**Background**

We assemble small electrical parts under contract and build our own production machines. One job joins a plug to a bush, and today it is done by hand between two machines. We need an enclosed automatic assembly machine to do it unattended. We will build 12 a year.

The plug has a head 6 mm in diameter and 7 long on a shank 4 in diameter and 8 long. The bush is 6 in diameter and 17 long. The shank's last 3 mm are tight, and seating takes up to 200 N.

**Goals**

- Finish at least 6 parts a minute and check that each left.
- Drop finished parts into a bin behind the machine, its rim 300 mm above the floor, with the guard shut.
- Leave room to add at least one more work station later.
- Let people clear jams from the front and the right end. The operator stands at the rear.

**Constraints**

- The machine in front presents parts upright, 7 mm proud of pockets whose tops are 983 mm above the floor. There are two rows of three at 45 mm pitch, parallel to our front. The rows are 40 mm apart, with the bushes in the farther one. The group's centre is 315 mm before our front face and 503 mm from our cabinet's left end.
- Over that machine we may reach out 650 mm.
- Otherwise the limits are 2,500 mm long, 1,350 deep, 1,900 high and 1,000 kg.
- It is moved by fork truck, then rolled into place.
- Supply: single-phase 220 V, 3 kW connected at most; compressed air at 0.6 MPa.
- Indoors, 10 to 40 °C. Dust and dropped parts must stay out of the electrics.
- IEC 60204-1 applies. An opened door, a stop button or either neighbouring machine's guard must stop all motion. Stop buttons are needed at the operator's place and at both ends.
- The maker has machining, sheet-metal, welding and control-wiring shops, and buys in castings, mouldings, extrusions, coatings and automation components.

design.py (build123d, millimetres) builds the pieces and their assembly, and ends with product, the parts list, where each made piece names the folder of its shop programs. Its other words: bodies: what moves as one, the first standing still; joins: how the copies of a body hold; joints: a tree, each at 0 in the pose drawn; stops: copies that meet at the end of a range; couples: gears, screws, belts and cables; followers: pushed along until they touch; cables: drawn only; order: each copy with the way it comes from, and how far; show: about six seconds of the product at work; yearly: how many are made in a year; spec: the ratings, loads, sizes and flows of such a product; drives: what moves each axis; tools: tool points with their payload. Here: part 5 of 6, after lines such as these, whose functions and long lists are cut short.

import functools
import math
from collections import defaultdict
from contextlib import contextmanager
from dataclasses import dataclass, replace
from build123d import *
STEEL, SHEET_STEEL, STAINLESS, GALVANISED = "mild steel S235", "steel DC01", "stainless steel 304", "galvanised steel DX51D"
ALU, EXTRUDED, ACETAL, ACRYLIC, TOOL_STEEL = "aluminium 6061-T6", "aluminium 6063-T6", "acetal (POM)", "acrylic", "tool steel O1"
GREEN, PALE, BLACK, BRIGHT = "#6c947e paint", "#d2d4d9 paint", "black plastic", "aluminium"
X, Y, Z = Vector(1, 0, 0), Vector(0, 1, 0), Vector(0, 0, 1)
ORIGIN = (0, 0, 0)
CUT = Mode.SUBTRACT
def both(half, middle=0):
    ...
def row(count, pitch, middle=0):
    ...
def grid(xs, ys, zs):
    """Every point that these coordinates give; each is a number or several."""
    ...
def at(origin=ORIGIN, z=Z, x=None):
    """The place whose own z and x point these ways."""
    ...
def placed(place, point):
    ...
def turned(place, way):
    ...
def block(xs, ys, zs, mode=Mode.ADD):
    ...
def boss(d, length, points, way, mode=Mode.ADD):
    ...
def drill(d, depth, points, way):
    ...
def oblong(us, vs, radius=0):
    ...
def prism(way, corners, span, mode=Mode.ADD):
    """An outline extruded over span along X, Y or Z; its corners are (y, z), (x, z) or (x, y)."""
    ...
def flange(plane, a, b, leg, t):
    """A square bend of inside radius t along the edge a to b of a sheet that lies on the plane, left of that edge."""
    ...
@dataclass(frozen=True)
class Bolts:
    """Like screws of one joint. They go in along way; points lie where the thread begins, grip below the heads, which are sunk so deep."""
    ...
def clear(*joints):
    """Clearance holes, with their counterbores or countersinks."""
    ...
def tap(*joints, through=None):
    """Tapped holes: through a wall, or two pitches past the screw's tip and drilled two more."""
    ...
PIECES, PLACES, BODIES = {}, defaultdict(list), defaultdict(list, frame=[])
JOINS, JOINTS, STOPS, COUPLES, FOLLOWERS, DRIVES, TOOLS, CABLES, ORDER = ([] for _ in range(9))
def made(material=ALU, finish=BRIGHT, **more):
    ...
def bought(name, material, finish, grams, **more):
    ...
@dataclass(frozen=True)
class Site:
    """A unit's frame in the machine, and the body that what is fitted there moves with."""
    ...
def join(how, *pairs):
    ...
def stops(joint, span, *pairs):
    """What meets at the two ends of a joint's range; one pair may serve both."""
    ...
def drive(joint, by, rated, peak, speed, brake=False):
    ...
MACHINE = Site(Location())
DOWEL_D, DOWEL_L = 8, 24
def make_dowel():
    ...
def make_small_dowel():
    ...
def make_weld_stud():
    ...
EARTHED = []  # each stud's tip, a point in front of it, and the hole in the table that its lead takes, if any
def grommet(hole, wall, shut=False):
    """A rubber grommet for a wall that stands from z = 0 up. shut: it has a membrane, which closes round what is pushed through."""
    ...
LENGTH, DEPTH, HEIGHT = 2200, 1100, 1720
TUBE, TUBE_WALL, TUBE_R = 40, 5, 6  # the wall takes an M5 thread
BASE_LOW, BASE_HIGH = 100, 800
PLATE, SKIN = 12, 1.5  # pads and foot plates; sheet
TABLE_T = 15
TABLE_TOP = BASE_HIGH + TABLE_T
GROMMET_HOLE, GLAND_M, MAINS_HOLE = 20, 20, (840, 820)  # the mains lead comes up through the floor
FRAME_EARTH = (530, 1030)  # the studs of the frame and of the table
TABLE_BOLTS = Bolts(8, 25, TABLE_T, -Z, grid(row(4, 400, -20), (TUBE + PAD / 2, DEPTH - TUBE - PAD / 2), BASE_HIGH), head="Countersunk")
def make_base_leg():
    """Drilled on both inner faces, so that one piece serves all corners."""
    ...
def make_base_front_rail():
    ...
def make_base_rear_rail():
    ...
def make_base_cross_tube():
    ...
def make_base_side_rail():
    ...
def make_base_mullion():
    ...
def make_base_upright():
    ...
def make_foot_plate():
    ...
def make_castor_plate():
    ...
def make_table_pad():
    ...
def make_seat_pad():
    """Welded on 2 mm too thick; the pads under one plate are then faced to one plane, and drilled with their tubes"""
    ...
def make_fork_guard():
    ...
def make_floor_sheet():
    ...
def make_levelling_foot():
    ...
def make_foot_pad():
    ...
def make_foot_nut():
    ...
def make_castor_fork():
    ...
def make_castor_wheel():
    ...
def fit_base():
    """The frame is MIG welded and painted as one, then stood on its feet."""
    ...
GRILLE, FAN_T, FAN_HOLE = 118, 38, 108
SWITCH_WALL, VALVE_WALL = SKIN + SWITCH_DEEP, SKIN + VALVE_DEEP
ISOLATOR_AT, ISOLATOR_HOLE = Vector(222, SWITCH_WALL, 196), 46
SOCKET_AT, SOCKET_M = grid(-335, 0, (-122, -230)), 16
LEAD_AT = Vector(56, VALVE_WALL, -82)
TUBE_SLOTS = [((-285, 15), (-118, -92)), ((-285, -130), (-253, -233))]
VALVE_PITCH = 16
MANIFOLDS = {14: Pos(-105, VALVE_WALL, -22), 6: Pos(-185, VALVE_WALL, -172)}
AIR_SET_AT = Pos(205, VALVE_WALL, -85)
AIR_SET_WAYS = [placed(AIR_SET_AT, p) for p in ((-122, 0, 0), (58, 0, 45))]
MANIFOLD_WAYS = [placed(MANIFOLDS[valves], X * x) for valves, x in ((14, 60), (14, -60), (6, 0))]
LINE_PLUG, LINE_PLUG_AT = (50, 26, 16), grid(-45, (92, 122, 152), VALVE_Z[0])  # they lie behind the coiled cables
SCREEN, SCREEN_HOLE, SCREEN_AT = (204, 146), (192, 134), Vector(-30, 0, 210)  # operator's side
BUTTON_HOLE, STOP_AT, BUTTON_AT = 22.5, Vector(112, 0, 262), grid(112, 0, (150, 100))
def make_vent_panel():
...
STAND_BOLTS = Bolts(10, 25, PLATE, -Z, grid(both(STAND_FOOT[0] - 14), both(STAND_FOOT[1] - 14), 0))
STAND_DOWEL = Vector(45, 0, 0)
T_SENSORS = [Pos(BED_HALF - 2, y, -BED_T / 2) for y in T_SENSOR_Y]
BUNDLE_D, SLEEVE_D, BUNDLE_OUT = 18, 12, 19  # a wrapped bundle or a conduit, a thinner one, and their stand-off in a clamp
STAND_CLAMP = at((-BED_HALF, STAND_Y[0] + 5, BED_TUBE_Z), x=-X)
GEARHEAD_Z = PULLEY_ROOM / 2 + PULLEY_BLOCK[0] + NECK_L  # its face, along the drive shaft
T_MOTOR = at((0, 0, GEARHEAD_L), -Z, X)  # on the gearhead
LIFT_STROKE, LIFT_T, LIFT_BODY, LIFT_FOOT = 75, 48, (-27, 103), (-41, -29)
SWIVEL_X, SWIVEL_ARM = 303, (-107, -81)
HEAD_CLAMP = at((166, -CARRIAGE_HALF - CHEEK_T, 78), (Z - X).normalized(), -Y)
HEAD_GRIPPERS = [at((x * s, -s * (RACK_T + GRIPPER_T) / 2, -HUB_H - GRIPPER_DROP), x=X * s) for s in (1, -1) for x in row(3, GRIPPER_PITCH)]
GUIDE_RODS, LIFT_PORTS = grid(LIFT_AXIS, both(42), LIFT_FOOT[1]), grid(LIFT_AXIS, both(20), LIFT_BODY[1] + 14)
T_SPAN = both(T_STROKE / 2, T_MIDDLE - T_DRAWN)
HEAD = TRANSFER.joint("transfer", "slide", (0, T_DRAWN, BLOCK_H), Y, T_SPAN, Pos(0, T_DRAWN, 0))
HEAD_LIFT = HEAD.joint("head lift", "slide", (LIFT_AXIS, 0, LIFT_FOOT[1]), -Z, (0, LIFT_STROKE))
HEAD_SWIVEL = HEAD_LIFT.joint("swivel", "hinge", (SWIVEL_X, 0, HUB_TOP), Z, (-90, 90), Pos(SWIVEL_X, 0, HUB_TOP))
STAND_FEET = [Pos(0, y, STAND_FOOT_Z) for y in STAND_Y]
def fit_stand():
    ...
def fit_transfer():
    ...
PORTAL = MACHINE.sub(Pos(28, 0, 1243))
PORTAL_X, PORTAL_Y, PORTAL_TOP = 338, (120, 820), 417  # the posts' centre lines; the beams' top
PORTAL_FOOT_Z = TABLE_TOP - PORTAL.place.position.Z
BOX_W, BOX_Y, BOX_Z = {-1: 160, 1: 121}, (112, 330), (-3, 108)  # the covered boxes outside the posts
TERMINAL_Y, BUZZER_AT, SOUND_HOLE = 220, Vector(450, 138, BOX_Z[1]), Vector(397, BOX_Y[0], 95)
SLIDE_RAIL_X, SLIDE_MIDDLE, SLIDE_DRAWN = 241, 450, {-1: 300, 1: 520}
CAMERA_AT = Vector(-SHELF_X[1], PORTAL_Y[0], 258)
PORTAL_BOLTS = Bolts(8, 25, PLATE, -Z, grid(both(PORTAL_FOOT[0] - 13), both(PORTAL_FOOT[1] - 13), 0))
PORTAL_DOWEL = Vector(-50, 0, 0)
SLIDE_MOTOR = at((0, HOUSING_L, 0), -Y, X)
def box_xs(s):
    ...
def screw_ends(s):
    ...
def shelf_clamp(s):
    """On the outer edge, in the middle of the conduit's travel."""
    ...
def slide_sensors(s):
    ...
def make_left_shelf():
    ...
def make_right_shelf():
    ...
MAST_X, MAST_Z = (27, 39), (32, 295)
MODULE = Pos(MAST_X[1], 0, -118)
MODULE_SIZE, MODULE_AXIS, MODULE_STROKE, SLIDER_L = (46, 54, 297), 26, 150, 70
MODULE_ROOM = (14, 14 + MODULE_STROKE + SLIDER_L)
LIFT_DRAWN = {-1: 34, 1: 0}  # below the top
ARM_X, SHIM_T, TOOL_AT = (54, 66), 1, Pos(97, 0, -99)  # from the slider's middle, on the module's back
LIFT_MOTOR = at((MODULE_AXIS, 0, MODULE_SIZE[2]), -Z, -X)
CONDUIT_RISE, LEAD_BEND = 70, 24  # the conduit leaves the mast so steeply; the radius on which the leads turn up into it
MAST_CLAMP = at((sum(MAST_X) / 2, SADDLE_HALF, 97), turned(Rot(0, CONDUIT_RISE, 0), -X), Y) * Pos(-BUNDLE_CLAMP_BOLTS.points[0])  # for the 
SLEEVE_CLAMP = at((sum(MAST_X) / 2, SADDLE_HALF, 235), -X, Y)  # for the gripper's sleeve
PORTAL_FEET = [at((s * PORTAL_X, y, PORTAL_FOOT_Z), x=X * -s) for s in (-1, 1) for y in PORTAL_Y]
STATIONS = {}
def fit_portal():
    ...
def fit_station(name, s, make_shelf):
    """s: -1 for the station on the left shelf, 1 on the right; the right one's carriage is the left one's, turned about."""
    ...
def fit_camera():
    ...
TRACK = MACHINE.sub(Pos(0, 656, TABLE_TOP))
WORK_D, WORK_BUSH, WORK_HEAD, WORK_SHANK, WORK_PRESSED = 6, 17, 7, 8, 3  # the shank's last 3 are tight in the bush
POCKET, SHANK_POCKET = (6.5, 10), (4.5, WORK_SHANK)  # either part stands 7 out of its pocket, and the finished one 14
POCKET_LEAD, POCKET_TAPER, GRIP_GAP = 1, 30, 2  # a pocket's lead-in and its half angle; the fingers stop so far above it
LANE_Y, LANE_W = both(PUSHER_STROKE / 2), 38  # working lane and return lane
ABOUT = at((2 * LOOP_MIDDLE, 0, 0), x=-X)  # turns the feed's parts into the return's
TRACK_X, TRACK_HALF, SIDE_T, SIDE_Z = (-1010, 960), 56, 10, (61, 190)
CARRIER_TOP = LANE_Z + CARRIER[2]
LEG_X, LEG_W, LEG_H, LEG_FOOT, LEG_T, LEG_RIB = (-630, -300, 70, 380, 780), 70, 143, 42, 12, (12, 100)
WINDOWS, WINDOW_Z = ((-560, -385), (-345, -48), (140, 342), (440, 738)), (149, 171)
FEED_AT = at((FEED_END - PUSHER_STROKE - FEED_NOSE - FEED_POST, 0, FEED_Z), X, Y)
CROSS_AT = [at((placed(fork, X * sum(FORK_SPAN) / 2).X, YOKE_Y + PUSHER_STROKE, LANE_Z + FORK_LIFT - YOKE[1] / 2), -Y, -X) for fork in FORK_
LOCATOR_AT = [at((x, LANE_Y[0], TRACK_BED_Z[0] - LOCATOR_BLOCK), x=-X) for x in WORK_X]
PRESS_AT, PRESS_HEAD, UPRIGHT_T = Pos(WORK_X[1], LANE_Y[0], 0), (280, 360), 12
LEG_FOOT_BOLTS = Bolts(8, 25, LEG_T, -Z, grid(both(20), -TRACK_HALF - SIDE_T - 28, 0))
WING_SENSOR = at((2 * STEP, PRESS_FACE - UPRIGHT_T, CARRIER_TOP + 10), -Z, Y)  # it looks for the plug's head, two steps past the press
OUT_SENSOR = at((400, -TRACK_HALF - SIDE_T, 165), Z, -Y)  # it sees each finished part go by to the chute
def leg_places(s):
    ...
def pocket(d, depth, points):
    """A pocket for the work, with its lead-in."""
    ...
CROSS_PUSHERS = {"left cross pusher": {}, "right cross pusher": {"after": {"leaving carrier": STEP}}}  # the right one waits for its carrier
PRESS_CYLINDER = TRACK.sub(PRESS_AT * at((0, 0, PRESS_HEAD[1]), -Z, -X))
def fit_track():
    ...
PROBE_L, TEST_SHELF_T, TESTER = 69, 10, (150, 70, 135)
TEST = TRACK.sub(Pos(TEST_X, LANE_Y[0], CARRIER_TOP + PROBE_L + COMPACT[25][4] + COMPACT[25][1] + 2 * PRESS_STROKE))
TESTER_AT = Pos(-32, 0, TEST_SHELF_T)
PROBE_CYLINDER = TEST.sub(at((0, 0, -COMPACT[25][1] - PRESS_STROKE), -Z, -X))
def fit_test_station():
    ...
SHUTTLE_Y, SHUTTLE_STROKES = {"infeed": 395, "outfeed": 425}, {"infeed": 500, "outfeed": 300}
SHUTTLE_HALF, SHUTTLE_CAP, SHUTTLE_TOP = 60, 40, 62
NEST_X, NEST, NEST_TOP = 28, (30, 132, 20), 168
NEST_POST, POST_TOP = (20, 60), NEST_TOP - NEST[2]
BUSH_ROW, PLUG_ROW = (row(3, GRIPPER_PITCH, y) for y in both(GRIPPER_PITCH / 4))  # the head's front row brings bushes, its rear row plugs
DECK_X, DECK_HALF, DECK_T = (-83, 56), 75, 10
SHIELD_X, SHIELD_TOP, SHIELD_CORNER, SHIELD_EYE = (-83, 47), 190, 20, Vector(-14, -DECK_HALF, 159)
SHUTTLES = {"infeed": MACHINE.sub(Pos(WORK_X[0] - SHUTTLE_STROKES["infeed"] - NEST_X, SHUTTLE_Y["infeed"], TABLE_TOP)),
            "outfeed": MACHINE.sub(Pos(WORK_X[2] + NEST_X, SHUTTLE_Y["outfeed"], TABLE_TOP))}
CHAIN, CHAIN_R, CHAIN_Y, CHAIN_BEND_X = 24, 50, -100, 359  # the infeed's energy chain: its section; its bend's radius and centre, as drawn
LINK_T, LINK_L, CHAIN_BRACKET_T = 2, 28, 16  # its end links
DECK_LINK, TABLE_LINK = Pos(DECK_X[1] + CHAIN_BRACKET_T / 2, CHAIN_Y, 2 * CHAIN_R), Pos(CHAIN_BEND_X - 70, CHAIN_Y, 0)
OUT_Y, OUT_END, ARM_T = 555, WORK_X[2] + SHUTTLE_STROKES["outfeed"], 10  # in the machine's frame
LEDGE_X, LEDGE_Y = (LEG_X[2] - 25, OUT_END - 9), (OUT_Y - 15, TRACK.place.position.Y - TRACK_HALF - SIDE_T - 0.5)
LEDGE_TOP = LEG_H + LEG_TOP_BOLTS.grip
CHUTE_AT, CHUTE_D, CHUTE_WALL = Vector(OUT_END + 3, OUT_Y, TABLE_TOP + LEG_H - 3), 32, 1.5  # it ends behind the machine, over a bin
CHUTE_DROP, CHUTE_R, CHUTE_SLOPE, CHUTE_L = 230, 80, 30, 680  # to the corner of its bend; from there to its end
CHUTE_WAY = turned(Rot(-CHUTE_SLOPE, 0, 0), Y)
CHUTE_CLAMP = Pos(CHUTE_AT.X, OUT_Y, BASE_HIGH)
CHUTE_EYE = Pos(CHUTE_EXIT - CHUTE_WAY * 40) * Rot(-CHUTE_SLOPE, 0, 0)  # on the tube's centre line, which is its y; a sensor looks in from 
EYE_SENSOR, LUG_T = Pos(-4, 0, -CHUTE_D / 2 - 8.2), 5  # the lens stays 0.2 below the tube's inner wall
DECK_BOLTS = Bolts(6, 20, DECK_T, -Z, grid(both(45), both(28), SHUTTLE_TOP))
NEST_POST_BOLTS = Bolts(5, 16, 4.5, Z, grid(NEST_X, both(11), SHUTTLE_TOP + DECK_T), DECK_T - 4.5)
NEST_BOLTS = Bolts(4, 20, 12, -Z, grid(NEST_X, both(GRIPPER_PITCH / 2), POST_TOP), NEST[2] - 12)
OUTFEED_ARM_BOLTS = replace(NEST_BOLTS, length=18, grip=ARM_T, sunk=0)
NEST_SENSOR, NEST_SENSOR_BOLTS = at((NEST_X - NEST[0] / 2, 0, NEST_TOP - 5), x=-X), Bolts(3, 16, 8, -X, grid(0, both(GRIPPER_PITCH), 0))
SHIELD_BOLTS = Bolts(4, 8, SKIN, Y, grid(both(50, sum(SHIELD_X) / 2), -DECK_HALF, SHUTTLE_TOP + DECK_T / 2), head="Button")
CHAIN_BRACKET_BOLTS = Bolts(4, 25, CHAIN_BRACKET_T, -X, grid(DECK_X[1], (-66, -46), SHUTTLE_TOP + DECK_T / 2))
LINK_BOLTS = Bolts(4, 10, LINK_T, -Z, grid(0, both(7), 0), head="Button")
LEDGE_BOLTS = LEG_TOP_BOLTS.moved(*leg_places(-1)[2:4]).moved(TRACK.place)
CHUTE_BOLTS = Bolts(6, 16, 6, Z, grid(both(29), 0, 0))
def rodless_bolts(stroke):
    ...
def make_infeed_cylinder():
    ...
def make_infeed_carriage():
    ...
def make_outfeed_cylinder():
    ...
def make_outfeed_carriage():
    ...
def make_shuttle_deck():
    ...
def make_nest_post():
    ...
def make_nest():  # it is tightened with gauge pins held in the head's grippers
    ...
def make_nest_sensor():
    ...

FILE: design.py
@made(SHEET_STEEL, "#dedcda paint")
def make_shuttle_shield():
    (left, right), top, cut = (SHIELD_X[0] + 2 * SKIN, SHIELD_X[1] - 2 * SKIN), SHIELD_TOP, SHIELD_CORNER
    face, low = Plane((0, -DECK_HALF - SKIN, 0), X, Y), SHUTTLE_TOP + DECK_T + 0.3  # the plane's y points down; a push is borne by the flanges, on the deck
    with BuildPart() as part:
        prism(Y, [(left, SHUTTLE_TOP), (right, SHUTTLE_TOP), (right, top - cut), (right - cut, top), (left + cut, top), (left, top - cut)], (-DECK_HALF - SKIN, -DECK_HALF))
        flange(face, (right, cut - top), (right, -low), 28, SKIN)
        flange(face, (left, -low), (left, cut - top), 28, SKIN)
        drill(GROMMET_HOLE, SKIN, [SHIELD_EYE], -Y)
        clear(SHIELD_BOLTS)
    return part.part


@made()
def make_chain_bracket():
    top, half = DECK_LINK.position.Z, CHAIN / 2 + LINK_T + 2
    with BuildPart() as part:
        prism(X, [(CHAIN_Y - half, top), (CHAIN_Y - half, top - 14), (CHAIN_Y + half, SHUTTLE_TOP), (-36, SHUTTLE_TOP), (-36, SHUTTLE_TOP + 12), (CHAIN_Y + half, top)],
              (DECK_X[1], DECK_X[1] + CHAIN_BRACKET_T))
        clear(CHAIN_BRACKET_BOLTS)
        tap(LINK_BOLTS.moved(DECK_LINK))
    return part.part


@bought("end link with strain relief, for an energy chain 24 x 24, R 50", "PA6", BLACK, 12)
def make_chain_end():
    half = CHAIN / 2 + LINK_T
    with BuildPart() as part:
        block((-8, LINK_L), both(half), (0, LINK_T))
        block((8, LINK_L), both(half), (0, 2 * half))
        block((8, LINK_L), both(CHAIN / 2), both(CHAIN / 2, half), CUT)
        clear(LINK_BOLTS)
    return part.part


@made(ACETAL, "#8d99a6 plastic")
def make_outfeed_arm():
    reach = SHUTTLE_Y["outfeed"] - OUT_Y
    with BuildPart() as part:
        prism(Z, oblong(both(NEST_POST[0] / 2, NEST_X), (reach - 12, NEST_POST[1] / 2), 3), (POST_TOP, POST_TOP + ARM_T))
        pocket(POCKET[0], ARM_T, [(NEST_X, reach, POST_TOP + ARM_T)])
        clear(OUTFEED_ARM_BOLTS)
    return part.part


@made(STAINLESS, "stainless steel")
def make_outfeed_ledge():
    with BuildPart() as part:
        prism(Z, oblong(LEDGE_X, LEDGE_Y, 2), (TABLE_TOP + LEG_H, TABLE_TOP + LEDGE_TOP))
        clear(LEDGE_BOLTS)
    return part.part


@made(STAINLESS, "stainless steel")
def make_chute():
    """Its origin is the middle of its mouth."""
    corner = Z * -CHUTE_DROP
    with BuildPart() as part:
        with BuildLine() as path:
            FilletPolyline(ORIGIN, corner, corner + CHUTE_WAY * CHUTE_L, radius=CHUTE_R)
        with BuildSketch() as section:
            Circle(CHUTE_D / 2)
            Circle(CHUTE_D / 2 - CHUTE_WALL, mode=CUT)
        sweep(section.sketch, path.line)
        drill(5.2, CHUTE_D, [CHUTE_EYE.position - CHUTE_AT], -turned(CHUTE_EYE, Z))  # for the sensor's lens
    return part.part


@made(STAINLESS, "stainless steel")
def make_chute_lug():
    """Stands under the tube and carries its sensor."""
    face = EYE_SENSOR.position.X
    with BuildPart() as part:
        block((face - LUG_T, face), both(16), (-32, -12))
        drill(CHUTE_D, 40, [Y * -20], Y)
        tap(SENSOR_BOLTS.moved(EYE_SENSOR), through=LUG_T)
    return part.part


@bought("flanged tube clamp 32, slit, with clamp screw", "aluminium", BRIGHT, 70)
def make_chute_clamp():
    with BuildPart() as part:
        prism(Z, oblong(both(38), both(22), 8), (-CHUTE_BOLTS.grip, 0))
        boss(44, 22, [ORIGIN], -Z)
        drill(CHUTE_D, 22, [ORIGIN], -Z)
        block(both(0.75), (-22, 0), (-22, 0), CUT)
        boss(5, 22, [(-11, -19.5, -14)], X)  # clamp screw
        clear(CHUTE_BOLTS)
    return part.part


DECKS = {}


def fit_shuttles():
    for name, makes, facing in (("infeed", (make_infeed_cylinder, make_infeed_carriage), X), ("outfeed", (make_outfeed_cylinder, make_outfeed_carriage), -X)):
        site, span = SHUTTLES[name], (0, SHUTTLE_STROKES[name])
        deck = DECKS[name] = site.joint(name, "slide", (0, 0, SHUTTLE_TOP), X, span, at(x=facing))
        parts = site.step([site.copy(makes[0]), deck.copy(makes[1])], Z)
        site.screw(rodless_bolts(span[1]))
        with site.group(f"{name} deck", Z):
            deck.put(make_nest_post, Z)
            deck.bolt(make_shuttle_deck, NEST_POST_BOLTS)
        deck.screw(DECK_BOLTS)
        stops(name, span, parts)
        drive(name, parts, air_force(25), air_force(25), 500)
    deck = DECKS["infeed"]
    deck.bolt(make_nest, NEST_BOLTS)
    deck.bolt(make_nest_sensor, NEST_SENSOR_BOLTS, place=NEST_SENSOR)
    deck.bolt(make_shuttle_shield, SHIELD_BOLTS)
    deck.put(make_grommet, -Y, at(SHIELD_EYE, -Y))
    deck.bolt(make_chain_bracket, CHAIN_BRACKET_BOLTS)
    deck.bolt(make_chain_end, LINK_BOLTS, place=DECK_LINK)
    SHUTTLES["infeed"].bolt(make_chain_end, LINK_BOLTS, place=TABLE_LINK)

    with MACHINE.group("chute", [Z * -210, Y * 650]):
        chute = MACHINE.put(make_chute, Z, Pos(CHUTE_AT))
        eye = MACHINE.sub(CHUTE_EYE)
        join("weld", (eye.put(make_chute_lug, -Z), chute))
        eye.sub(EYE_SENSOR).put(make_limit_sensor, -Z, travel=20)
        eye.sub(EYE_SENSOR).screw(SENSOR_BOLTS)
        join("clamp", (MACHINE.put(make_chute_clamp, Z, CHUTE_CLAMP, 200), chute))
    MACHINE.screw(CHUTE_BOLTS.moved(CHUTE_CLAMP), beside=Y * 600, stand_off=40)
    MACHINE.put(make_outfeed_ledge, -Y)
    MACHINE.screw(LEDGE_BOLTS)
    TRACK.bolt(make_part_sensor, SENSOR_BOLTS, place=OUT_SENSOR)
    DECKS["outfeed"].bolt(make_outfeed_arm, OUTFEED_ARM_BOLTS)


# ================================================================ table (the machine's own frame)

TABLE_HOLE = 50
TABLE_HOLES = {"head": (-660, 200), "left": (-410, 230), "right": (470, 230), "transfer": (-715, 510), "stations": (28, 960),
               "track left": (-540, 656), "track middle": (230, 656), "track right": (880, 656), "doors": (1000, 900), "infeed": (-375, 295),
               "locators": (-30, 656)}  # for cables
BOX_BOLTS = Bolts(4, 14, 5, -Z, grid(0, both(50), 0))
ORANGE_BOX, JUNCTION = Pos(-962, 408, TABLE_TOP), at((535, 335, TABLE_TOP), x=Y)
STAND_BRACKETS = [Pos(1008, 590, TABLE_TOP), Pos(1002, 420, TABLE_TOP)]
SHORT_BRACKET, TRAY_BRACKET_T = Pos(1046, 372, TABLE_TOP), 5
BRACKET_FOOT_BOLTS = Bolts(6, 16, TRAY_BRACKET_T, -Z, grid(both(12), 30, 0))


@made(STEEL, "#4f4c47 paint")
def make_table_plate():
    with BuildPart() as part:
        prism(Z, oblong(both(LENGTH / 2), (0, DEPTH), 3), (BASE_HIGH, TABLE_TOP))
        drill(TABLE_HOLE, TABLE_T, [(x, y, TABLE_TOP) for x, y in TABLE_HOLES.values()], -Z)
        drill(CHUTE_D + 1, TABLE_T, [CHUTE_CLAMP.position], Z)
        clear(TABLE_BOLTS)
        tap(HOLD_BOLTS, STAND_BOLTS.moved(*STAND_FEET).moved(TRANSFER.place), PORTAL_BOLTS.moved(*PORTAL_FEET).moved(PORTAL.place),
            *[LEG_FOOT_BOLTS.moved(*leg_places(s)).moved(TRACK.place) for s in (-1, 1)],
            *[rodless_bolts(SHUTTLE_STROKES[name]).moved(site.place) for name, site in SHUTTLES.items()],
            BOX_BOLTS.moved(ORANGE_BOX, JUNCTION), BRACKET_FOOT_BOLTS.moved(*STAND_BRACKETS, SHORT_BRACKET),
            LINK_BOLTS.moved(SHUTTLES["infeed"].place * TABLE_LINK), CHUTE_BOLTS.moved(CHUTE_CLAMP), through=TABLE_T)
        drill(5, TABLE_T, [(*FRAME_EARTH, BASE_HIGH)], Z)
        drill(DOWEL_D, TABLE_T, table_dowels(), -Z)
    return part.part

def table_dowels():
    return [placed(TRANSFER.place * foot, STAND_DOWEL) for foot in STAND_FEET] + [placed(PORTAL.place * foot, PORTAL_DOWEL) for foot in PORTAL_FEET]


@bought("membrane grommet 50, for 15 plate, IP54", "rubber", "black rubber", 16)
def make_table_grommet():  # it keeps parts and dirt out of the electrics
    return grommet(TABLE_HOLE, TABLE_T, shut=True)


def box_base(high):
    with BuildPart() as part:
        prism(Z, oblong(both(36), both(42), 6), (0, high))
        block(both(10), both(58), (0, 5))
        clear(BOX_BOLTS)
    return part.part


ORANGE = "junction box 72 x 84 with 8 terminals, 24 V"


@bought(ORANGE, "ABS", BLACK, 110)
def make_orange_box():
    return box_base(34)


@bought(ORANGE, "ABS", "#ee8424 plastic", 50)
def make_orange_lid():
    with BuildPart() as part:
        prism(Z, oblong(both(38), both(44), 7), (34, 70))
        fillet(part.edges().group_by(Axis.Z)[-1], 4)
    return part.part


@bought("metal junction box 72 x 84 with 8 terminals, 24 V", "aluminium", BRIGHT, 260)
def make_metal_box():
    return box_base(56)


def tray_bracket(high):
    """Stands in the right bay, as a rest for a tray."""
    face, t = Plane(ORIGIN, X, Y), TRAY_BRACKET_T  # the plane's y points down
    with BuildPart() as part:
        prism(Y, [(-23, 2 * t), (23, 2 * t), (23, high, 12), (-23, high, 12)], (0, t))
        flange(face, (23, -2 * t), (-23, -2 * t), 44, t)
        prism(Y, oblong(both(10), both(7, high - 21), 5), (0, t), CUT)
        clear(BRACKET_FOOT_BOLTS)
    return part.part


@made(STEEL, "#302a2c paint")
def make_tray_bracket():
    return tray_bracket(140)


@made(STEEL, "#302a2c paint")
def make_short_bracket():
    return tray_bracket(80)


def fit_table():
    site = MACHINE
    with site.group("table", Z):
        site.put(make_table_plate, Z)
        site.put(make_earth_stud, -Z, at((*FRAME_EARTH, BASE_HIGH), Y, -X))
    site.screw(TABLE_BOLTS)
    EARTHED.append([*grid(*FRAME_EARTH, (BASE_HIGH - 16, BASE_HIGH - 80)), None])
    site.put_all(make_table_grommet, Z, [Pos(x, y, BASE_HIGH) for x, y in TABLE_HOLES.values()])
    site.unit([make_orange_box, make_orange_lid], Z, ORANGE_BOX)
    site.put(make_metal_box, Z, JUNCTION)
    site.put_all(make_tray_bracket, Z, STAND_BRACKETS)
    site.put(make_short_bracket, Z, SHORT_BRACKET)
    site.screw(BOX_BOLTS.moved(ORANGE_BOX, JUNCTION), BRACKET_FOOT_BOLTS.moved(*STAND_BRACKETS, SHORT_BRACKET))


# ================================================================ cables and tubes

# Supply, 220 V 50 Hz 14 A: a mains lead that is wired to the works' board, isolator, 16 A breaker, line filter; all on 2.5 mm2 cores.
# Earth: the mains lead's earth core ends on the earth bar. Base, table, stand, portal, guard and each panel have a stud and a lead of
#   their own; filter, power supply, drives and motors have an earth core in their cables.
# Drive rail, 220 V 10 A: filter, two contactors in series, distribution block; from there a 6 A fuse and 1 mm2 cores to each of the five
#   servo drives. Each has a power cable, which carries a lift motor's brake too, and an encoder cable to its motor, and a control cable.
# Control rail, 24 V 10 A: filter, 1.5 mm2 cores, power supply, circuit protector. Its eight 2 A channels feed PLC, extension, safety
#   relay, each fan, and the terminal row's three groups: sensors; touch screen, camera and tester; brakes and link sockets.
# Inputs: limit and part sensors, cylinder switches, camera and tester; pressure switch; buttons.
# Outputs: nineteen valves, dump valve, buzzer, two fans, touch screen.
# Stop circuit, two channels: three stop buttons, five door switches and, by the link sockets, the guards of the neighbouring machines.
#   The safety relay drops the valves' supply and both spools of the dump valve, whose switches it reads back, and has the PLC brake the
#   drives; 0.3 s later it drops the contactors and the drives' torque. It waits for the reset button; the air then returns slowly.
#   The left bay is open, as the transfer works over the
#   machine in front: that machine's guard shuts it, and nothing starts until its link cable is in.
# Air: the air set feeds the long block at 0.5 MPa, and the short block at 0.3. Each valve has two 4 mm tubes, one to each side of its
#   piston; the head's grippers share a valve by rows of three. One valve of the long block is spare, and its ports are plugged.

WRAP, PALE_SLEEVE, TUBING = "#7d809a plastic", "#d8d6d2 plastic", "#6f8fc4 plastic"
RUBBER, GREY_LEAD, EARTH_LEAD = "black rubber", "#a7a5a8 plastic", "#9ab72c plastic"
FLOOR_RUN, AIR_RUN, TABLE_RUN = BASE_LOW + TUBE + 12, BASE_HIGH - 85, TABLE_TOP + 32  # heights at which cables and tubes are laid
LONG_BLOCK, SHORT_BLOCK = MANIFOLDS
TAKEN = defaultdict(int)


def take(what):
    """The number of the next free terminal, valve or place in a hole."""
    TAKEN[what] += 1
    return TAKEN[what] - 1


def cable(d, finish, *way):
    """way: a site, then points in its frame, and so on. A point may come with its direction; else it takes that of its neighbours."""
    site, stations = MACHINE, []
    for item in way:
        if isinstance(item, Site):
            site = item
        else:
            point, heading = item if len(tuple(item)) == 2 else (item, None)
            stations.append((site.body, placed(site.place, point), None if heading is None else turned(site.place, heading)))
    chords = [(b[1] - a[1]).normalized() for a, b in zip(stations, stations[1:])]
    means = [before + after for before, after in zip(chords[:1] + chords, chords + chords[-1:])]
    CABLES.append({"d": d, "finish": finish, "through": [[body, tuple(point), tuple((mean if heading is None else heading).normalized())]
                                                         for (body, point, heading), mean in zip(stations, means)]})


def laid(radius, *corners):
    """Straight runs from corner to corner, with bends of this radius where there is room."""
    corners = [Vector(c) for c in corners]
    for k in range(len(corners) - 3, 0, -1):  # two corners that lie close become one
        if (corners[k] - corners[k + 1]).length < 1.2 * radius:
            del corners[k]
    runs = [b - a for a, b in zip(corners, corners[1:])]
    shares = [run.length * (0.49 if 0 < k < len(runs) - 1 else 0.95) for k, run in enumerate(runs)]
    way = [(corners[0], runs[0])]
    for k, corner in enumerate(corners[1:-1]):
        back = min(max(1, radius * math.tan(math.radians(runs[k].get_angle(runs[k + 1])) / 2)), *shares[k:k + 2])
        way += [(corner + run.normalized() * s * back, run) for run, s in zip(runs[k:k + 2], (-1, 1))]
    return way + [(corners[-1], runs[-1])]


def fixed(d, finish, *corners):
    cable(d, finish, *laid(4 * d, *corners))


def on(site, *points):
    return [placed(site.place, p) for p in points]


def pole(device, side=1):
    """A device's next free terminal, in its upper or its lower row."""
    wide, high, deep, ways, x, rail_z = DIN_DEVICES[device]
    return placed(ELECTRIC.place, (x + row(ways, wide / ways)[take((device, side))], 19 - deep, rail_z + side * (high / 2 - 8)))


def earth_way():
    return placed(ELECTRIC.place * EARTH_BAR, EARTH_WAYS[take("earth")] + Y * 6)


def drive_plug(k, which):
    xs, zs = DRIVE_PLUGS[which]
    return placed(ELECTRIC.place, (DRIVE_X[k] + sum(xs) / 2, -DRIVE_SIZE[1] - 12, DRIVE_Z + sum(zs) / 2))


def jumper(d, a, b, finish=GREY_LEAD):
    front = max(a.Y, b.Y) + 4 + 8 * d + (a - b).length / 6
    fixed(d, finish, a, (a.X, front, a.Z), (b.X, front, b.Z), b)


def by_floor(point, end):
    """Down from the point, along the cabinet's floor, and up to a terminal."""
    lane = ELECTRIC.place.position.Y + 110 + 4 * take("floor")
    return [point, (point.X, point.Y, FLOOR_RUN), (point.X, lane, FLOOR_RUN), (end.X, lane, FLOOR_RUN), (end.X, lane, end.Z), end]


def to_terminal(point, device="plc", side=-1):
    """To the terminal row, whose other side is wired on to that device."""
    jumper(3, pole("terminals"), pole(device, side), "red plastic" if device == "relay" else "#2e4f9e plastic")
    return by_floor(point, pole("terminals", -1))


def under_table(top, device="plc"):
    """A bundle's last two corners; its leads run on from there to the terminal row."""
    end = Vector(top.X, top.Y, BASE_HIGH - 40)
    fixed(6, GREY_LEAD, *to_terminal(end, device))
    return [top, end]


def to_drive(point, k, which):
    end = drive_plug(k, which)
    return [(point.X, point.Y, end.Z), (point.X, max(point.Y, end.Y + 70), end.Z), (end.X, max(point.Y, end.Y + 70), end.Z), end]


def hole(name, z=TABLE_RUN, middle=False):
    """The middle of a hole in the table, or the next free place round it."""
    return placed(Pos(*TABLE_HOLES[name], z) * Rot(0, 0, 0 if middle else 30 * take(name)), (0 if middle else 17, 0, 0))


def valve(valves, *routes):
    """The two tubes of a block's next valve: through the slot, under the table, and up to the first corner of their routes."""
    k, (xs, zs) = take(valves), TUBE_SLOTS[valves == SHORT_BLOCK]
    for port, rise, route in zip(VALVE_PORTS, (4, -4), routes):
        start, slot = placed(MANIFOLDS[valves], port + Vector(row(valves, VALVE_PITCH)[k], 5, 0)), Vector(xs[0] + 10 + 5 * k, VALVE_WALL, sum(zs) / 2 + rise)
        down = start + Vector(25 - 5 * k, -58 - rise, -76 - rise)
        sag = [(down, -Z), (((down.X + slot.X) / 2 + 5, 64 - rise + k % 3 * 5, -176 - 3 * k + rise), -X), ((slot.X + 12, 92, slot.Z - 24), Z + Y - X / 3)]
        back, up = placed(AIR_SITE.place, slot), Vector(route[0])
        lane = back.Y + 100 + 4.5 * take("air")
        cable(4, TUBING, AIR_SITE, (start, -Y), *(sag if valves == LONG_BLOCK else [((start.X - 15, 88 - rise, (start.Z + slot.Z) / 2), -Z)]), MACHINE,
              *laid(16, back - Y * 20, (back.X, lane, back.Z), (back.X, lane, AIR_RUN), (up.X, lane, AIR_RUN), (up.X, up.Y, AIR_RUN + 10), *route))


def into_bundle(name):
    """The two routes of a valve whose tubes join the bundle in that hole."""
    return [[hole(name, BASE_HIGH - 20, True) + X * x] for x in both(3)]


def from_hole(name, *corners):
    """Up through a hole, over the table, and on by these corners."""
    up, turn = hole(name), corners[0]
    bend = (up.X, turn.Y) if turn.Y < up.Y - 100 else (turn.X, up.Y)
    return [up, *[(*bend, TABLE_RUN)] * (min(abs(turn.X - up.X), abs(turn.Y - up.Y)) > 35), *[(turn.X, turn.Y, TABLE_RUN)] * (turn.Z > TABLE_RUN + 30), *corners]


def switch_lead(route):
    fixed(3, GREY_LEAD, *route[:0:-1], *to_terminal(route[0], "extension"))


def gripper_tails(site, *way):
    """A gripper's two tubes and its switch lead, from where they leave a bundle."""
    for k, port in enumerate(GRIPPER_PORTS):
        cable(4, WRAP, *way, site, (port + Vector(0, -15 - 5 * k, 18), -Z), (port, Y))
    groove = Vector(GRIPPER_W / 2 - 2, 0, -10)
    cable(2.5, GREY_LEAD, *way, site, (groove + Vector(12, -18, 16), Y - Z), (groove, -X))


def wire_panels():
    for site in (VENT_SITE, OUTLET_SITE):
        start, behind = on(site, (56, SKIN + FAN_T, -40), (56, 100, -40))
        fixed(4, RUBBER, start, *to_terminal(behind, "protector"))
    controls = [(OPERATOR_SITE, SCREEN_AT, 30), (OPERATOR_SITE, BUTTON_AT[0], 45), (OPERATOR_SITE, BUTTON_AT[1], 45, "relay", 1)]
    for site, point, deep, *device in controls + [(site, point, 45, "relay", 1) for site, point in STOP_BUTTONS]:
        start, behind = on(site, point + Y * deep, point + Y * 85)
        fixed(4, GREY_LEAD, start, *to_terminal(behind, *device))
    for p in SOCKET_AT:
        start, behind = on(AIR_SITE, p + Y * 12, p + Vector(0, 190 - p.Z / 4, 0))
        fixed(5, GREY_LEAD, start, *to_terminal(behind, "relay", 1))
    for tip, front, name in EARTHED:
        if name:
            down = hole(name, front.Z)
            way = [front, (front.X, down.Y, front.Z), down]
        else:
            way = [front, front - X * 60] if tip.Z != front.Z else [front]
        fixed(3.5, EARTH_LEAD, tip, *way[:-1], *by_floor(way[-1], earth_way()))


def wire_plate():
    isolator, inlet, breaker = placed(AIR_SITE.place, ISOLATOR_AT + Y * 70), Vector(*MAINS_HOLE, 0), pole("breaker", -1)
    filter_in, filter_out = on(ELECTRIC, *[FILTER_AT + Vector(x, -45, 0) for x in both(35)])
    fixed(11, RUBBER, inlet + Vector(0, 330, 6), inlet + Z * 6, (*MAINS_HOLE, isolator.Z - 10), isolator + Vector(0, 120, -10), isolator - Z * 10)
    fixed(3.5, EARTH_LEAD, inlet + Z * 230, *by_floor(inlet + Vector(-90, 0, 230), earth_way()))
    fixed(9, RUBBER, isolator + Z * 10, isolator + Vector(0, 90, 10), (740, 480, isolator.Z), (560, 900, breaker.Z), (breaker.X, 900, breaker.Z), breaker)
    for a, b in ((pole("breaker"), filter_in), (filter_out, pole("first contactor")),
                 (pole("first contactor", -1), pole("second contactor", -1)), (pole("second contactor"), pole("distributor", -1))):
        jumper(9, a, b, RUBBER)
    jumper(8, filter_out - Z * 12, pole("supply"), RUBBER)
    jumper(3.5, earth_way(), pole("distributor", -1), EARTH_LEAD)
    for k in range(len(DRIVE_X)):
        jumper(7, pole("distributor"), drive_plug(k, "mains"), RUBBER)
        jumper(4, pole("plc"), drive_plug(k, "control"))
    jumper(7, pole("supply", -1), pole("protector"), "#2e4f9e plastic")  # two cores: 24 V and 0 V
    for device, side in (("relay", -1), ("extension", -1), ("plc", -1), *[("terminals", 1)] * 3):
        jumper(5, pole("protector", -1), pole(device, side), "#2e4f9e plastic")
    jumper(4, pole("plc"), pole("extension"))
    torque_off = [pole("relay")] + [drive_plug(k, "control") + Z * 15 for k in range(len(DRIVE_X))]
    for a, b in (*zip(torque_off, torque_off[1:]), *[(pole("relay", -1), pole(device)) for device in ("first contactor", "second contactor", "terminals", "plc")]):
        jumper(3, a, b, "red plastic")


def wire_recess():
    site = AIR_SITE
    for (valves, place), (xs, zs) in zip(MANIFOLDS.items(), TUBE_SLOTS):
        left, z = placed(place, (valves * VALVE_PITCH / 2 + 12, -11, -20)), sum(zs) / 2
        fixed(6, GREY_LEAD, *on(site, left, left + X * 26, (left.X + 26, 120, left.Z - 30), (xs[1] - 8, 120, z), (xs[1] - 8, VALVE_WALL + 30, z)),
              *to_terminal(placed(site.place, (xs[1] - 8, VALVE_WALL + 90, z))))
    outlet, coil = on(site.sub(AIR_SET_AT), (-95, -44, 0), (27, -43, 92))  # the works' air hose goes to its other end, and isn't drawn
    (air, lead, feed, branch, lower), behind = on(site, *AIR_SET_WAYS, *MANIFOLD_WAYS), Y * 50
    fixed(8, TUBING, outlet, (air.X, outlet.Y, outlet.Z), air + behind, feed + behind, feed)
    fixed(8, TUBING, branch, branch + behind, lower + behind, lower)
    cable(4, GREY_LEAD, (coil, Z), (coil + Vector(20, 0, 16), X), (coil + Vector(42, 4, -15), -Z), *laid(16, lead - Y * 14, *to_terminal(lead + 2 * behind, "relay")))

    def coil_turns(middle, wide, high, turns, y, rise):
        lean = Pos(middle) * Rot(0, 20, 0)
        return [placed(lean, ((wide - k / 2) * math.sin(k * math.pi / 4), y + rise * k / 8, (k / 2 - high) * math.cos(k * math.pi / 4))) for k in range(1, 8 * turns)]

    plugs = [(p + Z * LINE_PLUG[2] / 2, X) for p in LINE_PLUG_AT]
    for k, p in enumerate(SOCKET_AT):  # the link cables hang coiled until the machine is installed
        tail = p + PLUG_HEAD + PLUG_WAY * PLUG_TAIL
        cable(7, RUBBER, site, (tail, PLUG_WAY), tail + Vector(50, 8, -52 + 25 * k), (-165, -12, -268), *coil_turns((-62, 0, -180), 62 - 14 * k, 82 - 14 * k, 4, 12, 16)[:-1], plugs[k])
    start, behind = on(site, LEAD_AT + Y * 30, LEAD_AT + Y * 90)
    cable(10, GREY_LEAD, *laid(40, *to_terminal(behind)[::-1], start), site, (LEAD_AT - Y * 28, -Y), (25, 92, -92), (-30, 60, -74),
          *coil_turns((-70, 0, -166), 90, 98, 3, 56, -21)[4:], (-60, -12, -272), (28, -14, -268), (25, 5, -205), (-25, 50, -165), (-75, 115, -190),
          ((-88, 148, -232), -Z), plugs[2])


def wire_transfer():
    rise, tie = placed(TRANSFER.place * STAND_CLAMP, X * BUNDLE_OUT), ((234, -85, -45), -Z)
    up = laid(60, *under_table(hole("head", TABLE_RUN + 30, True))[::-1], (-850, 300, TABLE_RUN + 10), (rise.X, 230, TABLE_RUN), (rise.X, rise.Y, TABLE_RUN), rise + Z * 120)
    cable(BUNDLE_D, WRAP, *up, TRANSFER, ((-90, 300, 150), Y), ((0, 420, 150), X), HEAD, ((40, 80, 150), -Y), (70, -55, 146), (120, -85, 138),
          (placed(HEAD_CLAMP, X * BUNDLE_OUT), X - Z), (218, -85, 18), tie)
    for _ in ("lift", "swivel", "swivel's middle stop", "front grippers", "rear grippers"):
        valve(LONG_BLOCK, *into_bundle("head"))
    for d, port, over in zip((10, 6), LIFT_PORTS, (-50, -10)):  # the thicker holds the switches' leads too
        cable(d, WRAP, HEAD, ((50, 20, 152), -Y), (110, over, 180), (175, over + 10, 178), (port, -Z))
    cable(SLEEVE_D, WRAP, HEAD, tie, (245, -125, -100), HEAD_LIFT, (275, -145, -140), (296, -95, -145), ((SWIVEL_X - 10, -32, SWIVEL_ARM[0] - 17), Y))
    knot = ((-40, -45, -48), X + Y)  # this loop is 400 long, and needs 340 with the lift down and the swivel at either end
    cable(13, WRAP, HEAD, tie, (236, -145, -95), HEAD_LIFT, (243, -215, -135), (250, -215, -185), (256, -130, -207), HEAD_SWIVEL, knot)
    for place in HEAD_GRIPPERS:
        over = [(20, -42, -42), ((44, 0, -38), Y), (place.position.X / 2 + 14, 54, -50)] if place.position.Y > 0 else []
        gripper_tails(HEAD_SWIVEL.sub(place), HEAD_SWIVEL, knot, *over)

    line, drop = TRANSFER.sub(at((BELT_X, PULLEY_Y[1], PULLEY_Z), X, Y) * Pos(0, 0, GEARHEAD_Z) * T_MOTOR), TRANSFER.place.position.X + BED_HALF + 36
    for k, (socket, which) in enumerate(zip(servo_sockets(60, SERVO_L[SERVO_400]), ("motor", "encoder"))):
        start, down = placed(line.place, socket), hole("transfer")
        fixed(7, RUBBER, start, start - Z * 30, (drop + 8 * k, STAND_Y[1], start.Z - 8 - 8 * k), (drop + 8 * k, STAND_Y[1], TABLE_RUN + 80), down + Z * 20, *to_drive(down, -1, which))
    for k, place in enumerate(T_SENSORS):
        start = placed(TRANSFER.place * place, (4, 0, -6))
        low, box = start + Vector(3, 0, -30 - 4 * k), ORANGE_BOX.position + Vector(36, 20 * k - 20, 20)
        fixed(3, RUBBER, start, start - Z * 14, low, (low.X, STAND_Y[1] - 30 - 4 * k, low.Z), (low.X, STAND_Y[1] - 30 - 4 * k, box.Z + 40), (low.X - 40, box.Y, box.Z), box)
    box, down = ORANGE_BOX.position + Vector(20, -42, 20), hole("head")
    fixed(6, RUBBER, box, box - Y * 40, (down.X - 60, down.Y + 30, TABLE_RUN), *to_terminal(down))
    start, down = placed(TEST.place * TESTER_AT, (-20, -TESTER[1] / 2, 18)), hole("transfer")
    fixed(5, RUBBER, start, (start.X, down.Y, start.Z), (start.X, down.Y, TABLE_RUN + 120), down + Z * 40, *to_terminal(down))
    feeler, socket = Vector(5, 0, -COMPACT[25][1] - PRESS_STROKE - 16), placed(TESTER_AT, (TESTER[0] / 2, 0, 20))
    cable(3, RUBBER, TEST.sub(body="probe"), (feeler, X), TEST, (feeler + Vector(50, 0, -25), X), *laid(12, (80, 0, -50), (80, 0, socket.Z), socket))


def wire_station(name, s, side, drives):
    """All that goes to a carriage runs in one conduit, which arches from a clamp on the mast to a clamp on the shelf."""
    saddle, slider = STATIONS[name]
    box_x, rear = sum(box_xs(s)) / 2, screw_ends(s)[1]
    plugs = [Vector(box_x + x, TERMINAL_Y + 60, BOX_Z[0] + PLATE + z) for z in (28, 58) for x in row(4, 24)[::s]]
    post, hub_z = s * (PORTAL_X + TUBE / 2 + 14), MAST_Z[1] + 34
    held, foot = (placed(clamp, X * BUNDLE_OUT) for clamp in (MAST_CLAMP, shelf_clamp(s)))
    rise, end, lag = turned(MAST_CLAMP, Z), foot - Z * 25, SLIDE_DRAWN[s] - SLIDE_MIDDLE
    mouth = held - rise * 14
    bend = mouth - turned(MAST_CLAMP, Y) * LEAD_BEND
    drop = bend + X * LEAD_BEND
    arch = [(held, rise), PORTAL, ((s * 275, foot.Y + 0.6 * lag, 200 - abs(lag) / 6), X * s - Y * lag / 175),  # 375 long between the clamps
            ((s * (360 - abs(lag) / 8), foot.Y + 0.1 * lag, 100), -Z - Y * lag / 450), (foot + Z * 8, -Z)]
    cable(BUNDLE_D, RUBBER, saddle, (mouth, rise), *arch, (end, -Z))

    def through_conduit(d, finish, before, after):
        """Corners on the carriage, and corners in the machine's frame."""
        cable(d, finish, saddle, *laid(4 * d, *before, drop + Z * 100, drop), (bend - Z * LEAD_BEND, -X), (mouth, rise), *arch, MACHINE, *laid(4 * d, *on(PORTAL, end), *after))

    for k, which in enumerate(("motor", "encoder")):
        start, down = placed(PORTAL.place * rear * SLIDE_MOTOR, servo_sockets(60, SERVO_L[SERVO_200])[k]), hole("stations")
        high = start + Z * (50 - 12 * k)
        fixed(7, RUBBER, start, high, (start.X, down.Y, high.Z), (start.X, down.Y, TABLE_RUN + 20), down + Z * 20, *to_drive(down, drives[0], which))
        socket, down, y = placed(MODULE * LIFT_MOTOR, servo_sockets(40, SERVO_L[SERVO_100])[k]), hole("stations"), PORTAL_Y[1] - 45 - 8 * k
        run = on(PORTAL, (end.X, end.Y, -85 - 8 * k), (post, y, -85 - 8 * k), (post, y, PORTAL_FOOT_Z + 90))
        through_conduit(6, RUBBER, [socket, socket + Y * (30 + 8 * k)], [*run, (run[-1].X, down.Y, TABLE_RUN), down, *to_drive(down, drives[1], which)])

    tool, sleeve, clamp = slider.sub(TOOL_AT), Vector(4, -42, 45), placed(SLEEVE_CLAMP, X * BUNDLE_OUT)
    tail, wrap = clamp + X * 14, Vector(plugs[2].X, 400, -75)  # where the gripper's sleeve ends; where the bundle to the table begins
    gripper_tails(tool, tool, (sleeve, -Z))
    cable(SLEEVE_D, PALE_SLEEVE, tool, (sleeve, Z), ((0, 10, 150), Y), saddle, (95, 150, 110), (-5, 135, 200), ((-25, 100, 228), -Y), (clamp - X * 23, X), (tail, X))
    for step in both(2):
        through_conduit(4, TUBING, [tail + Z * step, (drop.X, drop.Y, tail.Z + step)], on(PORTAL, (end.X, end.Y, wrap.Z + step), wrap + Vector(0, 45, step), wrap + Z * step))
    valve(LONG_BLOCK, *into_bundle(side))
    cable(2.5, GREY_LEAD, saddle, *laid(10, tail, tail + X * 16, (tail.X + 16, tail.Y, hub_z + 40), (58, -40, hub_z + 40), (58, -40, hub_z), (58, -15, hub_z)))  # the gripper's switch
    sensors = placed(MODULE, (MODULE_SIZE[0] - 4, MODULE_SIZE[1] / 2, MODULE_ROOM[1]))
    cable(3, RUBBER, saddle, *laid(12, sensors, sensors + Y * 16, (82, MODULE_SIZE[1] / 2 + 16, hub_z), (82, 15, hub_z)))  # the lift's limit sensors
    through_conduit(5, RUBBER, [(58, 15, hub_z), (58, 75, hub_z)], on(PORTAL, (end.X, end.Y, -60), (plugs[5].X, 350, -60), (plugs[5].X, 350, plugs[5].Z), plugs[5]))
    for place, plug in zip(slide_sensors(s), plugs):
        start = placed(place, (4, 0, -6))
        fixed(3, RUBBER, *on(PORTAL, start, (start.X, start.Y, -68), (plug.X, 360, -68), (plug.X, 360, plug.Z), plug))
    down = hole(side, middle=True)
    fixed(8, RUBBER, *on(PORTAL, plugs[2], (wrap.X, wrap.Y + 40, plugs[2].Z), wrap + Y * 40, wrap))
    cable(16, WRAP, *laid(55, *on(PORTAL, wrap, (post, PORTAL_Y[0] + 25, wrap.Z), (post, PORTAL_Y[0] + 25, PORTAL_FOOT_Z + 75)), *under_table(down + Z * 45)))
    if s < 0:
        start = CAMERA_AT + Vector(34, 50, 20)
        fixed(5, RUBBER, *on(PORTAL, start, start + Y * 40, (plugs[4].X, 365, 200), (plugs[4].X, 365, plugs[4].Z), plugs[4]))
    else:
        box, down, fork = JUNCTION.position, hole(side), ((500, 325, -165), -Z)
        fixed(3, RUBBER, *on(PORTAL, BUZZER_AT - Z * 12, BUZZER_AT - Z * 45, (BUZZER_AT.X, TERMINAL_Y - 52, BUZZER_AT.Z - 45)))
        cable(6, WRAP, PORTAL, (plugs[3], Y), ((plugs[3].X + 5, 352, -10), -Z), (475, 338, -80), fork)
        cable(7, WRAP, PORTAL, (plugs[7], Y), (plugs[7] + Vector(35, 75, 15), X), (555, 335, 40), (535, 325, -70), fork, MACHINE, (box + Vector(-25, 0, 56), -Z))
        cable(10, WRAP, (box + Vector(42, -22, 35), X), (box + Vector(95, -60, 30), -Y), *laid(40, (box.X + 40, down.Y - 20, TABLE_RUN + 15), *under_table(down + Z * 15)))


def wire_track():
    def cylinder(valves, site, bore, stroke, name, side=-1):
        valve(valves, *[from_hole(name, *on(site, port - Y * out, port)) for port, out in zip(compact_ports(bore, stroke), (28, 22))])
        groove = Vector(side * (COMPACT[bore][0] / 2 - 2.5), 0, -COMPACT[bore][1])
        switch_lead(from_hole(name, *on(site, groove + Vector(16 * side, -45, 0), groove + X * 16 * side, groove)))

    def pusher(site, name, over=False):
        """over: its ports look up, and are reached round its side."""
        ends = [*PUSHER_PORTS, Vector(16, 2.5 - PUSHER_BODY[1] / 2, PUSHER_FRONT - 22)]
        *tubes, lead = (from_hole(name, *on(site, *[(70, -58, p.Z), (p.X, -58, p.Z)] * over, p)) for p in ends)
        valve(SHORT_BLOCK, *tubes)
        switch_lead(lead)

    for turn, cross, name in zip((Location(), ABOUT), CROSS_AT, ("track left", "track right")):
        pusher(TRACK.sub(turn * FEED_AT), name)
        pusher(TRACK.sub(cross), name, over=True)
    cylinder(SHORT_BLOCK, PROBE_CYLINDER, 25, PRESS_STROKE, "transfer", 1)
    for place, name in zip(LOCATOR_AT, ("locators", "locators", "track middle")):
        cylinder(LONG_BLOCK, TRACK.sub(place), 12, LOCATOR_STROKE, name)
    for (name, site), holes in zip(SHUTTLES.items(), (("transfer", "locators"), ("track middle", "track middle"))):
        ports = grid(both(SHUTTLE_STROKES[name] / 2 + SHUTTLE_HALF + SHUTTLE_CAP / 2, SHUTTLE_STROKES[name] / 2), 32, 32)
        valve(LONG_BLOCK, *[from_hole(each, *on(site, port + Y * 30, port)) for each, port in zip(holes, ports)])
        switch_lead(from_hole(holes[0], *on(site, (0, 75, 10), (0, 30, 10))))

    behind, downs = TRACK_HALF + SIDE_T + LEG_FOOT + 20, [hole("track middle") for _ in range(2)]
    valve(LONG_BLOCK, *[[down - Z * 60] for down in downs])  # the press's tubes run on in sleeves; the thicker holds the switches' leads too
    for d, finish, port, arch, down, rest in zip((10, 6), ("#4b4c52 plastic", RUBBER), compact_ports(25, PRESS_STROKE), (505, 560), downs,
                                                 (under_table(downs[0], "extension"), [downs[1], downs[1] - Z * 60])):
        start = placed(TRACK.place.inverse() * PRESS_CYLINDER.place, port)
        cable(d, finish, TRACK, (start, -Y), (start + Vector(-28, -32, 45), Z), (start.X + 25, -30, arch), (start.X + 95, 70, arch - 70), MACHINE,
              *laid(4 * d, *on(TRACK, (110 + 2 * d, behind, 250), (110 + 2 * d, behind, 32)), (down.X, TRACK.place.position.Y + behind, TABLE_RUN), *rest))
    start, x, z = placed(PRESS_AT * WING_SENSOR, (4, 0, -7)), WINDOWS[2][0] + 25, sum(WINDOW_Z) / 2  # this lead goes in by a window
    run = on(TRACK, start, start + Z * 16, start + Vector(29, 0, 16), (start.X + 29, start.Y, z), (x, start.Y, z), (x, -10, z), (x, -10, 32))
    fixed(3, RUBBER, *run, *to_terminal(hole("track middle")))
    start = placed(OUT_SENSOR, (4, 13, 0))
    fixed(3, RUBBER, *on(TRACK, start, (470, start.Y, start.Z), (470, start.Y, 32), (470, 0, 32)), *to_terminal(hole("track middle")))


def wire_chain():
    """The infeed's energy chain, with the nest sensor's lead in it."""
    deck, middle = DECKS["infeed"], Vector(10, 0, CHAIN / 2 + LINK_T)
    centre = Vector(CHAIN_BEND_X, CHAIN_Y, CHAIN_R + middle.Z)

    def strand(aside, out):
        bend = [(centre + Y * aside + way * (CHAIN_R + out), heading) for way, heading in ((Z, X), (X, -Z), (-Z, -X))]
        return [(placed(DECK_LINK, middle + Vector(0, aside, out)), X), SHUTTLES["infeed"], *bend, (placed(TABLE_LINK, middle + Vector(0, aside, -out)), -X)]

    for p in grid(0, both(CHAIN / 4), both(CHAIN / 4)):
        cable(CHAIN / 2, BLACK, deck, *strand(p.Y, p.Z))
    start, link, down = placed(NEST_SENSOR, (4, 38, -5)), placed(DECK_LINK, middle), hole("infeed", TABLE_TOP + middle.Z, True)
    cable(3, RUBBER, deck, *laid(12, start, (start.X, start.Y, link.Z), (52, start.Y, link.Z), (52, link.Y, link.Z), link - X * 6), *strand(0, 0),
          MACHINE, *laid(12, down + X * 40, *to_terminal(down)))


def wire_doors():
    """From switch to switch; an end plug in the first one turns both channels back."""
    ends = [on(switch, (x, 16, 0), (x, 36, 0)) for switch in DOOR_SWITCHES for x in both(8)]
    order = sorted(range(len(ends)), key=lambda k: (k // 2, ends[k][0].X + ends[k][0].Y))
    links = [(ends[a], ends[b]) for a, b in zip(order[1::2], order[2::2])]
    corner = Vector(GUARD_X[1] - 35, GUARD_Y[0] + 35, 0)
    for (start, out), (end, back) in links:
        round_post = [corner + Z * out.Z, corner + Z * back.Z] if out.Z - back.Z > 100 else []
        fixed(4, RUBBER, start, out, *round_post, back, end)
    (start, out), down = ends[order[-1]], hole("doors")
    fixed(4, RUBBER, start, out, (out.X, GUARD_Y[1] - 35, out.Z), (out.X, GUARD_Y[1] - 35, TABLE_RUN), *to_terminal(down, "relay", 1))


def wire_chute():
    start, below = on(MACHINE.sub(CHUTE_EYE * EYE_SENSOR), (4, 0, -6), (4, 0, -26))
    fixed(3, RUBBER, start, *to_terminal(below))


def fit_cables():
    wire_panels()
    wire_recess()
    wire_transfer()
    wire_station("A", -1, "left", (3, 2))
    wire_station("B", 1, "right", (1, 0))
    wire_track()
    wire_chain()
    wire_doors()
    wire_plate()
    wire_chute()


# ================================================================ the machine

fit_base()
fit_panels()
fit_electrics()
fit_table()
fit_track()

fit_shuttles()
fit_portal()
fit_station("A", -1, make_left_shelf)
fit_station("B", 1, make_right_shelf)
fit_camera()
fit_stand()
fit_transfer()
fit_test_station()
fit_guard()
fit_covers()
fit_cables()


def jaws(opening, *grippers):
    return {f"gripper {name} {which}": opening for name in grippers for which in ("jaw", "other jaw")}


def lifts(**tips):
    """The stations' lifts, with the finger tips so high above the table; None is the top."""
    top = (STATIONS["B"][1].place * TOOL_AT).position.Z - GRIPPER_L + LIFT_DRAWN[1] - TABLE_TOP
    return {f"lift {name}": LIFT_DRAWN[SIDES[name]] + (0 if z is None else z - top) for name, z in tips.items()}


def slides(**ys):
    return {f"slide {name}": y - SLIDE_DRAWN[SIDES[name]] for name, y in ys.items()}


SIDES, FRONT_ROW, REAR_ROW = {"A": -1, "B": 1}, (1, 2, 3), (4, 5, 6)
HOLDING = round(WORK_D / math.sqrt(2) - FINGER_FACE - FINGER_VEE, 1)  # a jaw's opening with a part in the grooves
AT_NEST, AT_CARRIER, AT_ARM = NEST_TOP + GRIP_GAP, CARRIER_TOP + GRIP_GAP, POST_TOP + ARM_T + GRIP_GAP + 1
AT_BUSH = AT_CARRIER + WORK_BUSH - POCKET[1] + WORK_PRESSED
TRACK_Y, (BUSH_Y, PLUG_Y) = TRACK.place.position.Y + LANE_Y[0], (SHUTTLE_Y["infeed"] + ys[1] for ys in (BUSH_ROW, PLUG_ROW))
LOCKED = {f"locator {k}": LOCATOR_STROKE for k in (1, 2, 3)}
SHOW = [{"move": move, "seconds": seconds} for seconds, move in (
    (1.0, {"transfer": T_SPAN[0] + T_LIMIT_LEAD + 10, "infeed": SHUTTLE_STROKES["infeed"], "feed": PUSHER_STROKE, **lifts(A=None), **slides(A=BUSH_Y, B=TRACK_Y),
           **jaws(JAW_STROKE, *FRONT_ROW, *REAR_ROW, *SIDES)}),
    (0.3, {"head lift": LIFT_STROKE, **lifts(A=AT_NEST, B=AT_CARRIER), **LOCKED}),
    (0.1, jaws(HOLDING, *FRONT_ROW, *REAR_ROW, *SIDES)),  # the head takes three bushes and three plugs outside, A a bush, and B a finished part
    (0.3, {"head lift": 0, **lifts(A=None, B=None)}),
    (0.8, {"transfer": BUSH_Y - T_DRAWN, "swivel": 90, "feed": 0, **slides(A=TRACK_Y, B=OUT_Y)}),
    (0.3, {"press": PRESS_STROKE, "probe": PRESS_STROKE, **lifts(A=AT_CARRIER, B=AT_ARM)}),  # the press seats an earlier plug in its bush
    (0.1, jaws(JAW_STROKE, *SIDES)),
    (0.3, {"press": 0, "probe": 0, **lifts(A=None, B=None)}),
    (0.6, {"outfeed": SHUTTLE_STROKES["outfeed"], **dict.fromkeys(CROSS_PUSHERS, -PUSHER_STROKE), **slides(A=PLUG_Y)}),  # the part drops into the chute
    (0.3, lifts(A=AT_NEST)),
    (0.1, jaws(HOLDING, "A")),
    (0.3, lifts(A=None)),
    (1.0, {"infeed": 0, "outfeed": 0, "return": PUSHER_STROKE, **slides(A=TRACK_Y)}),
    (0.3, {"head lift": LIFT_STROKE, **lifts(A=AT_BUSH)}),  # A starts the plug in the bush, and the head fills the nest's bush pockets
    (0.1, jaws(JAW_STROKE, *FRONT_ROW, "A")),
    (0.3, {"head lift": 0, **lifts(A=None)}),
    (0.8, {"transfer": PLUG_Y - T_DRAWN, "swivel": -90, "return": 0, **dict.fromkeys(LOCKED, 0)}),
    (0.3, {"head lift": LIFT_STROKE}),
    (0.1, jaws(JAW_STROKE, *REAR_ROW)),
    (0.3, {"head lift": 0}))]

if __name__ == "__main__":
    assembly = Compound(children=[
        *[place * make_dowel() for place in PLACES["Dowel"]],  # Dowel
        *[place * make_small_dowel() for place in PLACES["Small dowel"]],  # Small dowel
        *[place * make_weld_stud() for place in PLACES["Weld stud"]],  # Weld stud
        *[place * make_base_leg() for place in PLACES["Base leg"]],  # Base leg
        *[place * make_base_front_rail() for place in PLACES["Base front rail"]],  # Base front rail
        *[place * make_base_rear_rail() for place in PLACES["Base rear rail"]],  # Base rear rail
        *[place * make_base_cross_tube() for place in PLACES["Base cross tube"]],  # Base cross tube
        *[place * make_base_side_rail() for place in PLACES["Base side rail"]],  # Base side rail
        *[place * make_base_mullion() for place in PLACES["Base mullion"]],  # Base mullion
        *[place * make_base_upright() for place in PLACES["Base upright"]],  # Base upright
        *[place * make_foot_plate() for place in PLACES["Foot plate"]],  # Foot plate
        *[place * make_castor_plate() for place in PLACES["Castor plate"]],  # Castor plate
        *[place * make_table_pad() for place in PLACES["Table pad"]],  # Table pad
        *[place * make_seat_pad() for place in PLACES["Seat pad"]],  # Seat pad
        *[place * make_fork_guard() for place in PLACES["Fork guard"]],  # Fork guard
        *[place * make_floor_sheet() for place in PLACES["Floor sheet"]],  # Floor sheet
        *[place * make_levelling_foot() for place in PLACES["Levelling foot"]],  # Levelling foot
        *[place * make_foot_pad() for place in PLACES["Foot pad"]],  # Foot pad
        *[place * make_foot_nut() for place in PLACES["Foot nut"]],  # Foot nut
        *[place * make_castor_fork() for place in PLACES["Castor fork"]],  # Castor fork
        *[place * make_castor_wheel() for place in PLACES["Castor wheel"]],  # Castor wheel
        *[place * make_vent_panel() for place in PLACES["Vent panel"]],  # Vent panel
        *[place * make_wide_panel() for place in PLACES["Wide panel"]],  # Wide panel
        *[place * make_side_cover() for place in PLACES["Side cover"]],  # Side cover
        *[place * make_air_panel() for place in PLACES["Air panel"]],  # Air panel
        *[place * make_switch_recess() for place in PLACES["Switch recess"]],  # Switch recess
        *[place * make_valve_recess() for place in PLACES["Valve recess"]],  # Valve recess
        *[place * make_blanking_strip() for place in PLACES["Blanking strip"]],  # Blanking strip
        *[place * make_operator_panel() for place in PLACES["Operator panel"]],  # Operator panel
        *[place * make_rear_cover() for place in PLACES["Rear cover"]],  # Rear cover
        *[place * make_chute_seal() for place in PLACES["Chute seal"]],  # Chute seal
        *[place * make_vent_panel_seal() for place in PLACES["Vent panel seal"]],  # Vent panel seal
        *[place * make_wide_panel_seal() for place in PLACES["Wide panel seal"]],  # Wide panel seal
        *[place * make_air_panel_seal() for place in PLACES["Air panel seal"]],  # Air panel seal
        *[place * make_rating_plate() for place in PLACES["Rating plate"]],  # Rating plate
        *[place * make_vent_grille() for place in PLACES["Vent grille"]],  # Vent grille
        *[place * make_cabinet_fan() for place in PLACES["Cabinet fan"]],  # Cabinet fan
        *[place * make_isolator() for place in PLACES["Isolator"]],  # Isolator
        *[place * make_isolator_knob() for place in PLACES["Isolator knob"]],  # Isolator knob
        *[place * make_link_socket() for place in PLACES["Link socket"]],  # Link socket
        *[place * make_link_plug() for place in PLACES["Link plug"]],  # Link plug
        *[place * make_line_plug() for place in PLACES["Line plug"]],  # Line plug
        *[place * make_small_grommet() for place in PLACES["Small grommet"]],  # Small grommet
        *[place * make_blind_grommet() for place in PLACES["Blind grommet"]],  # Blind grommet
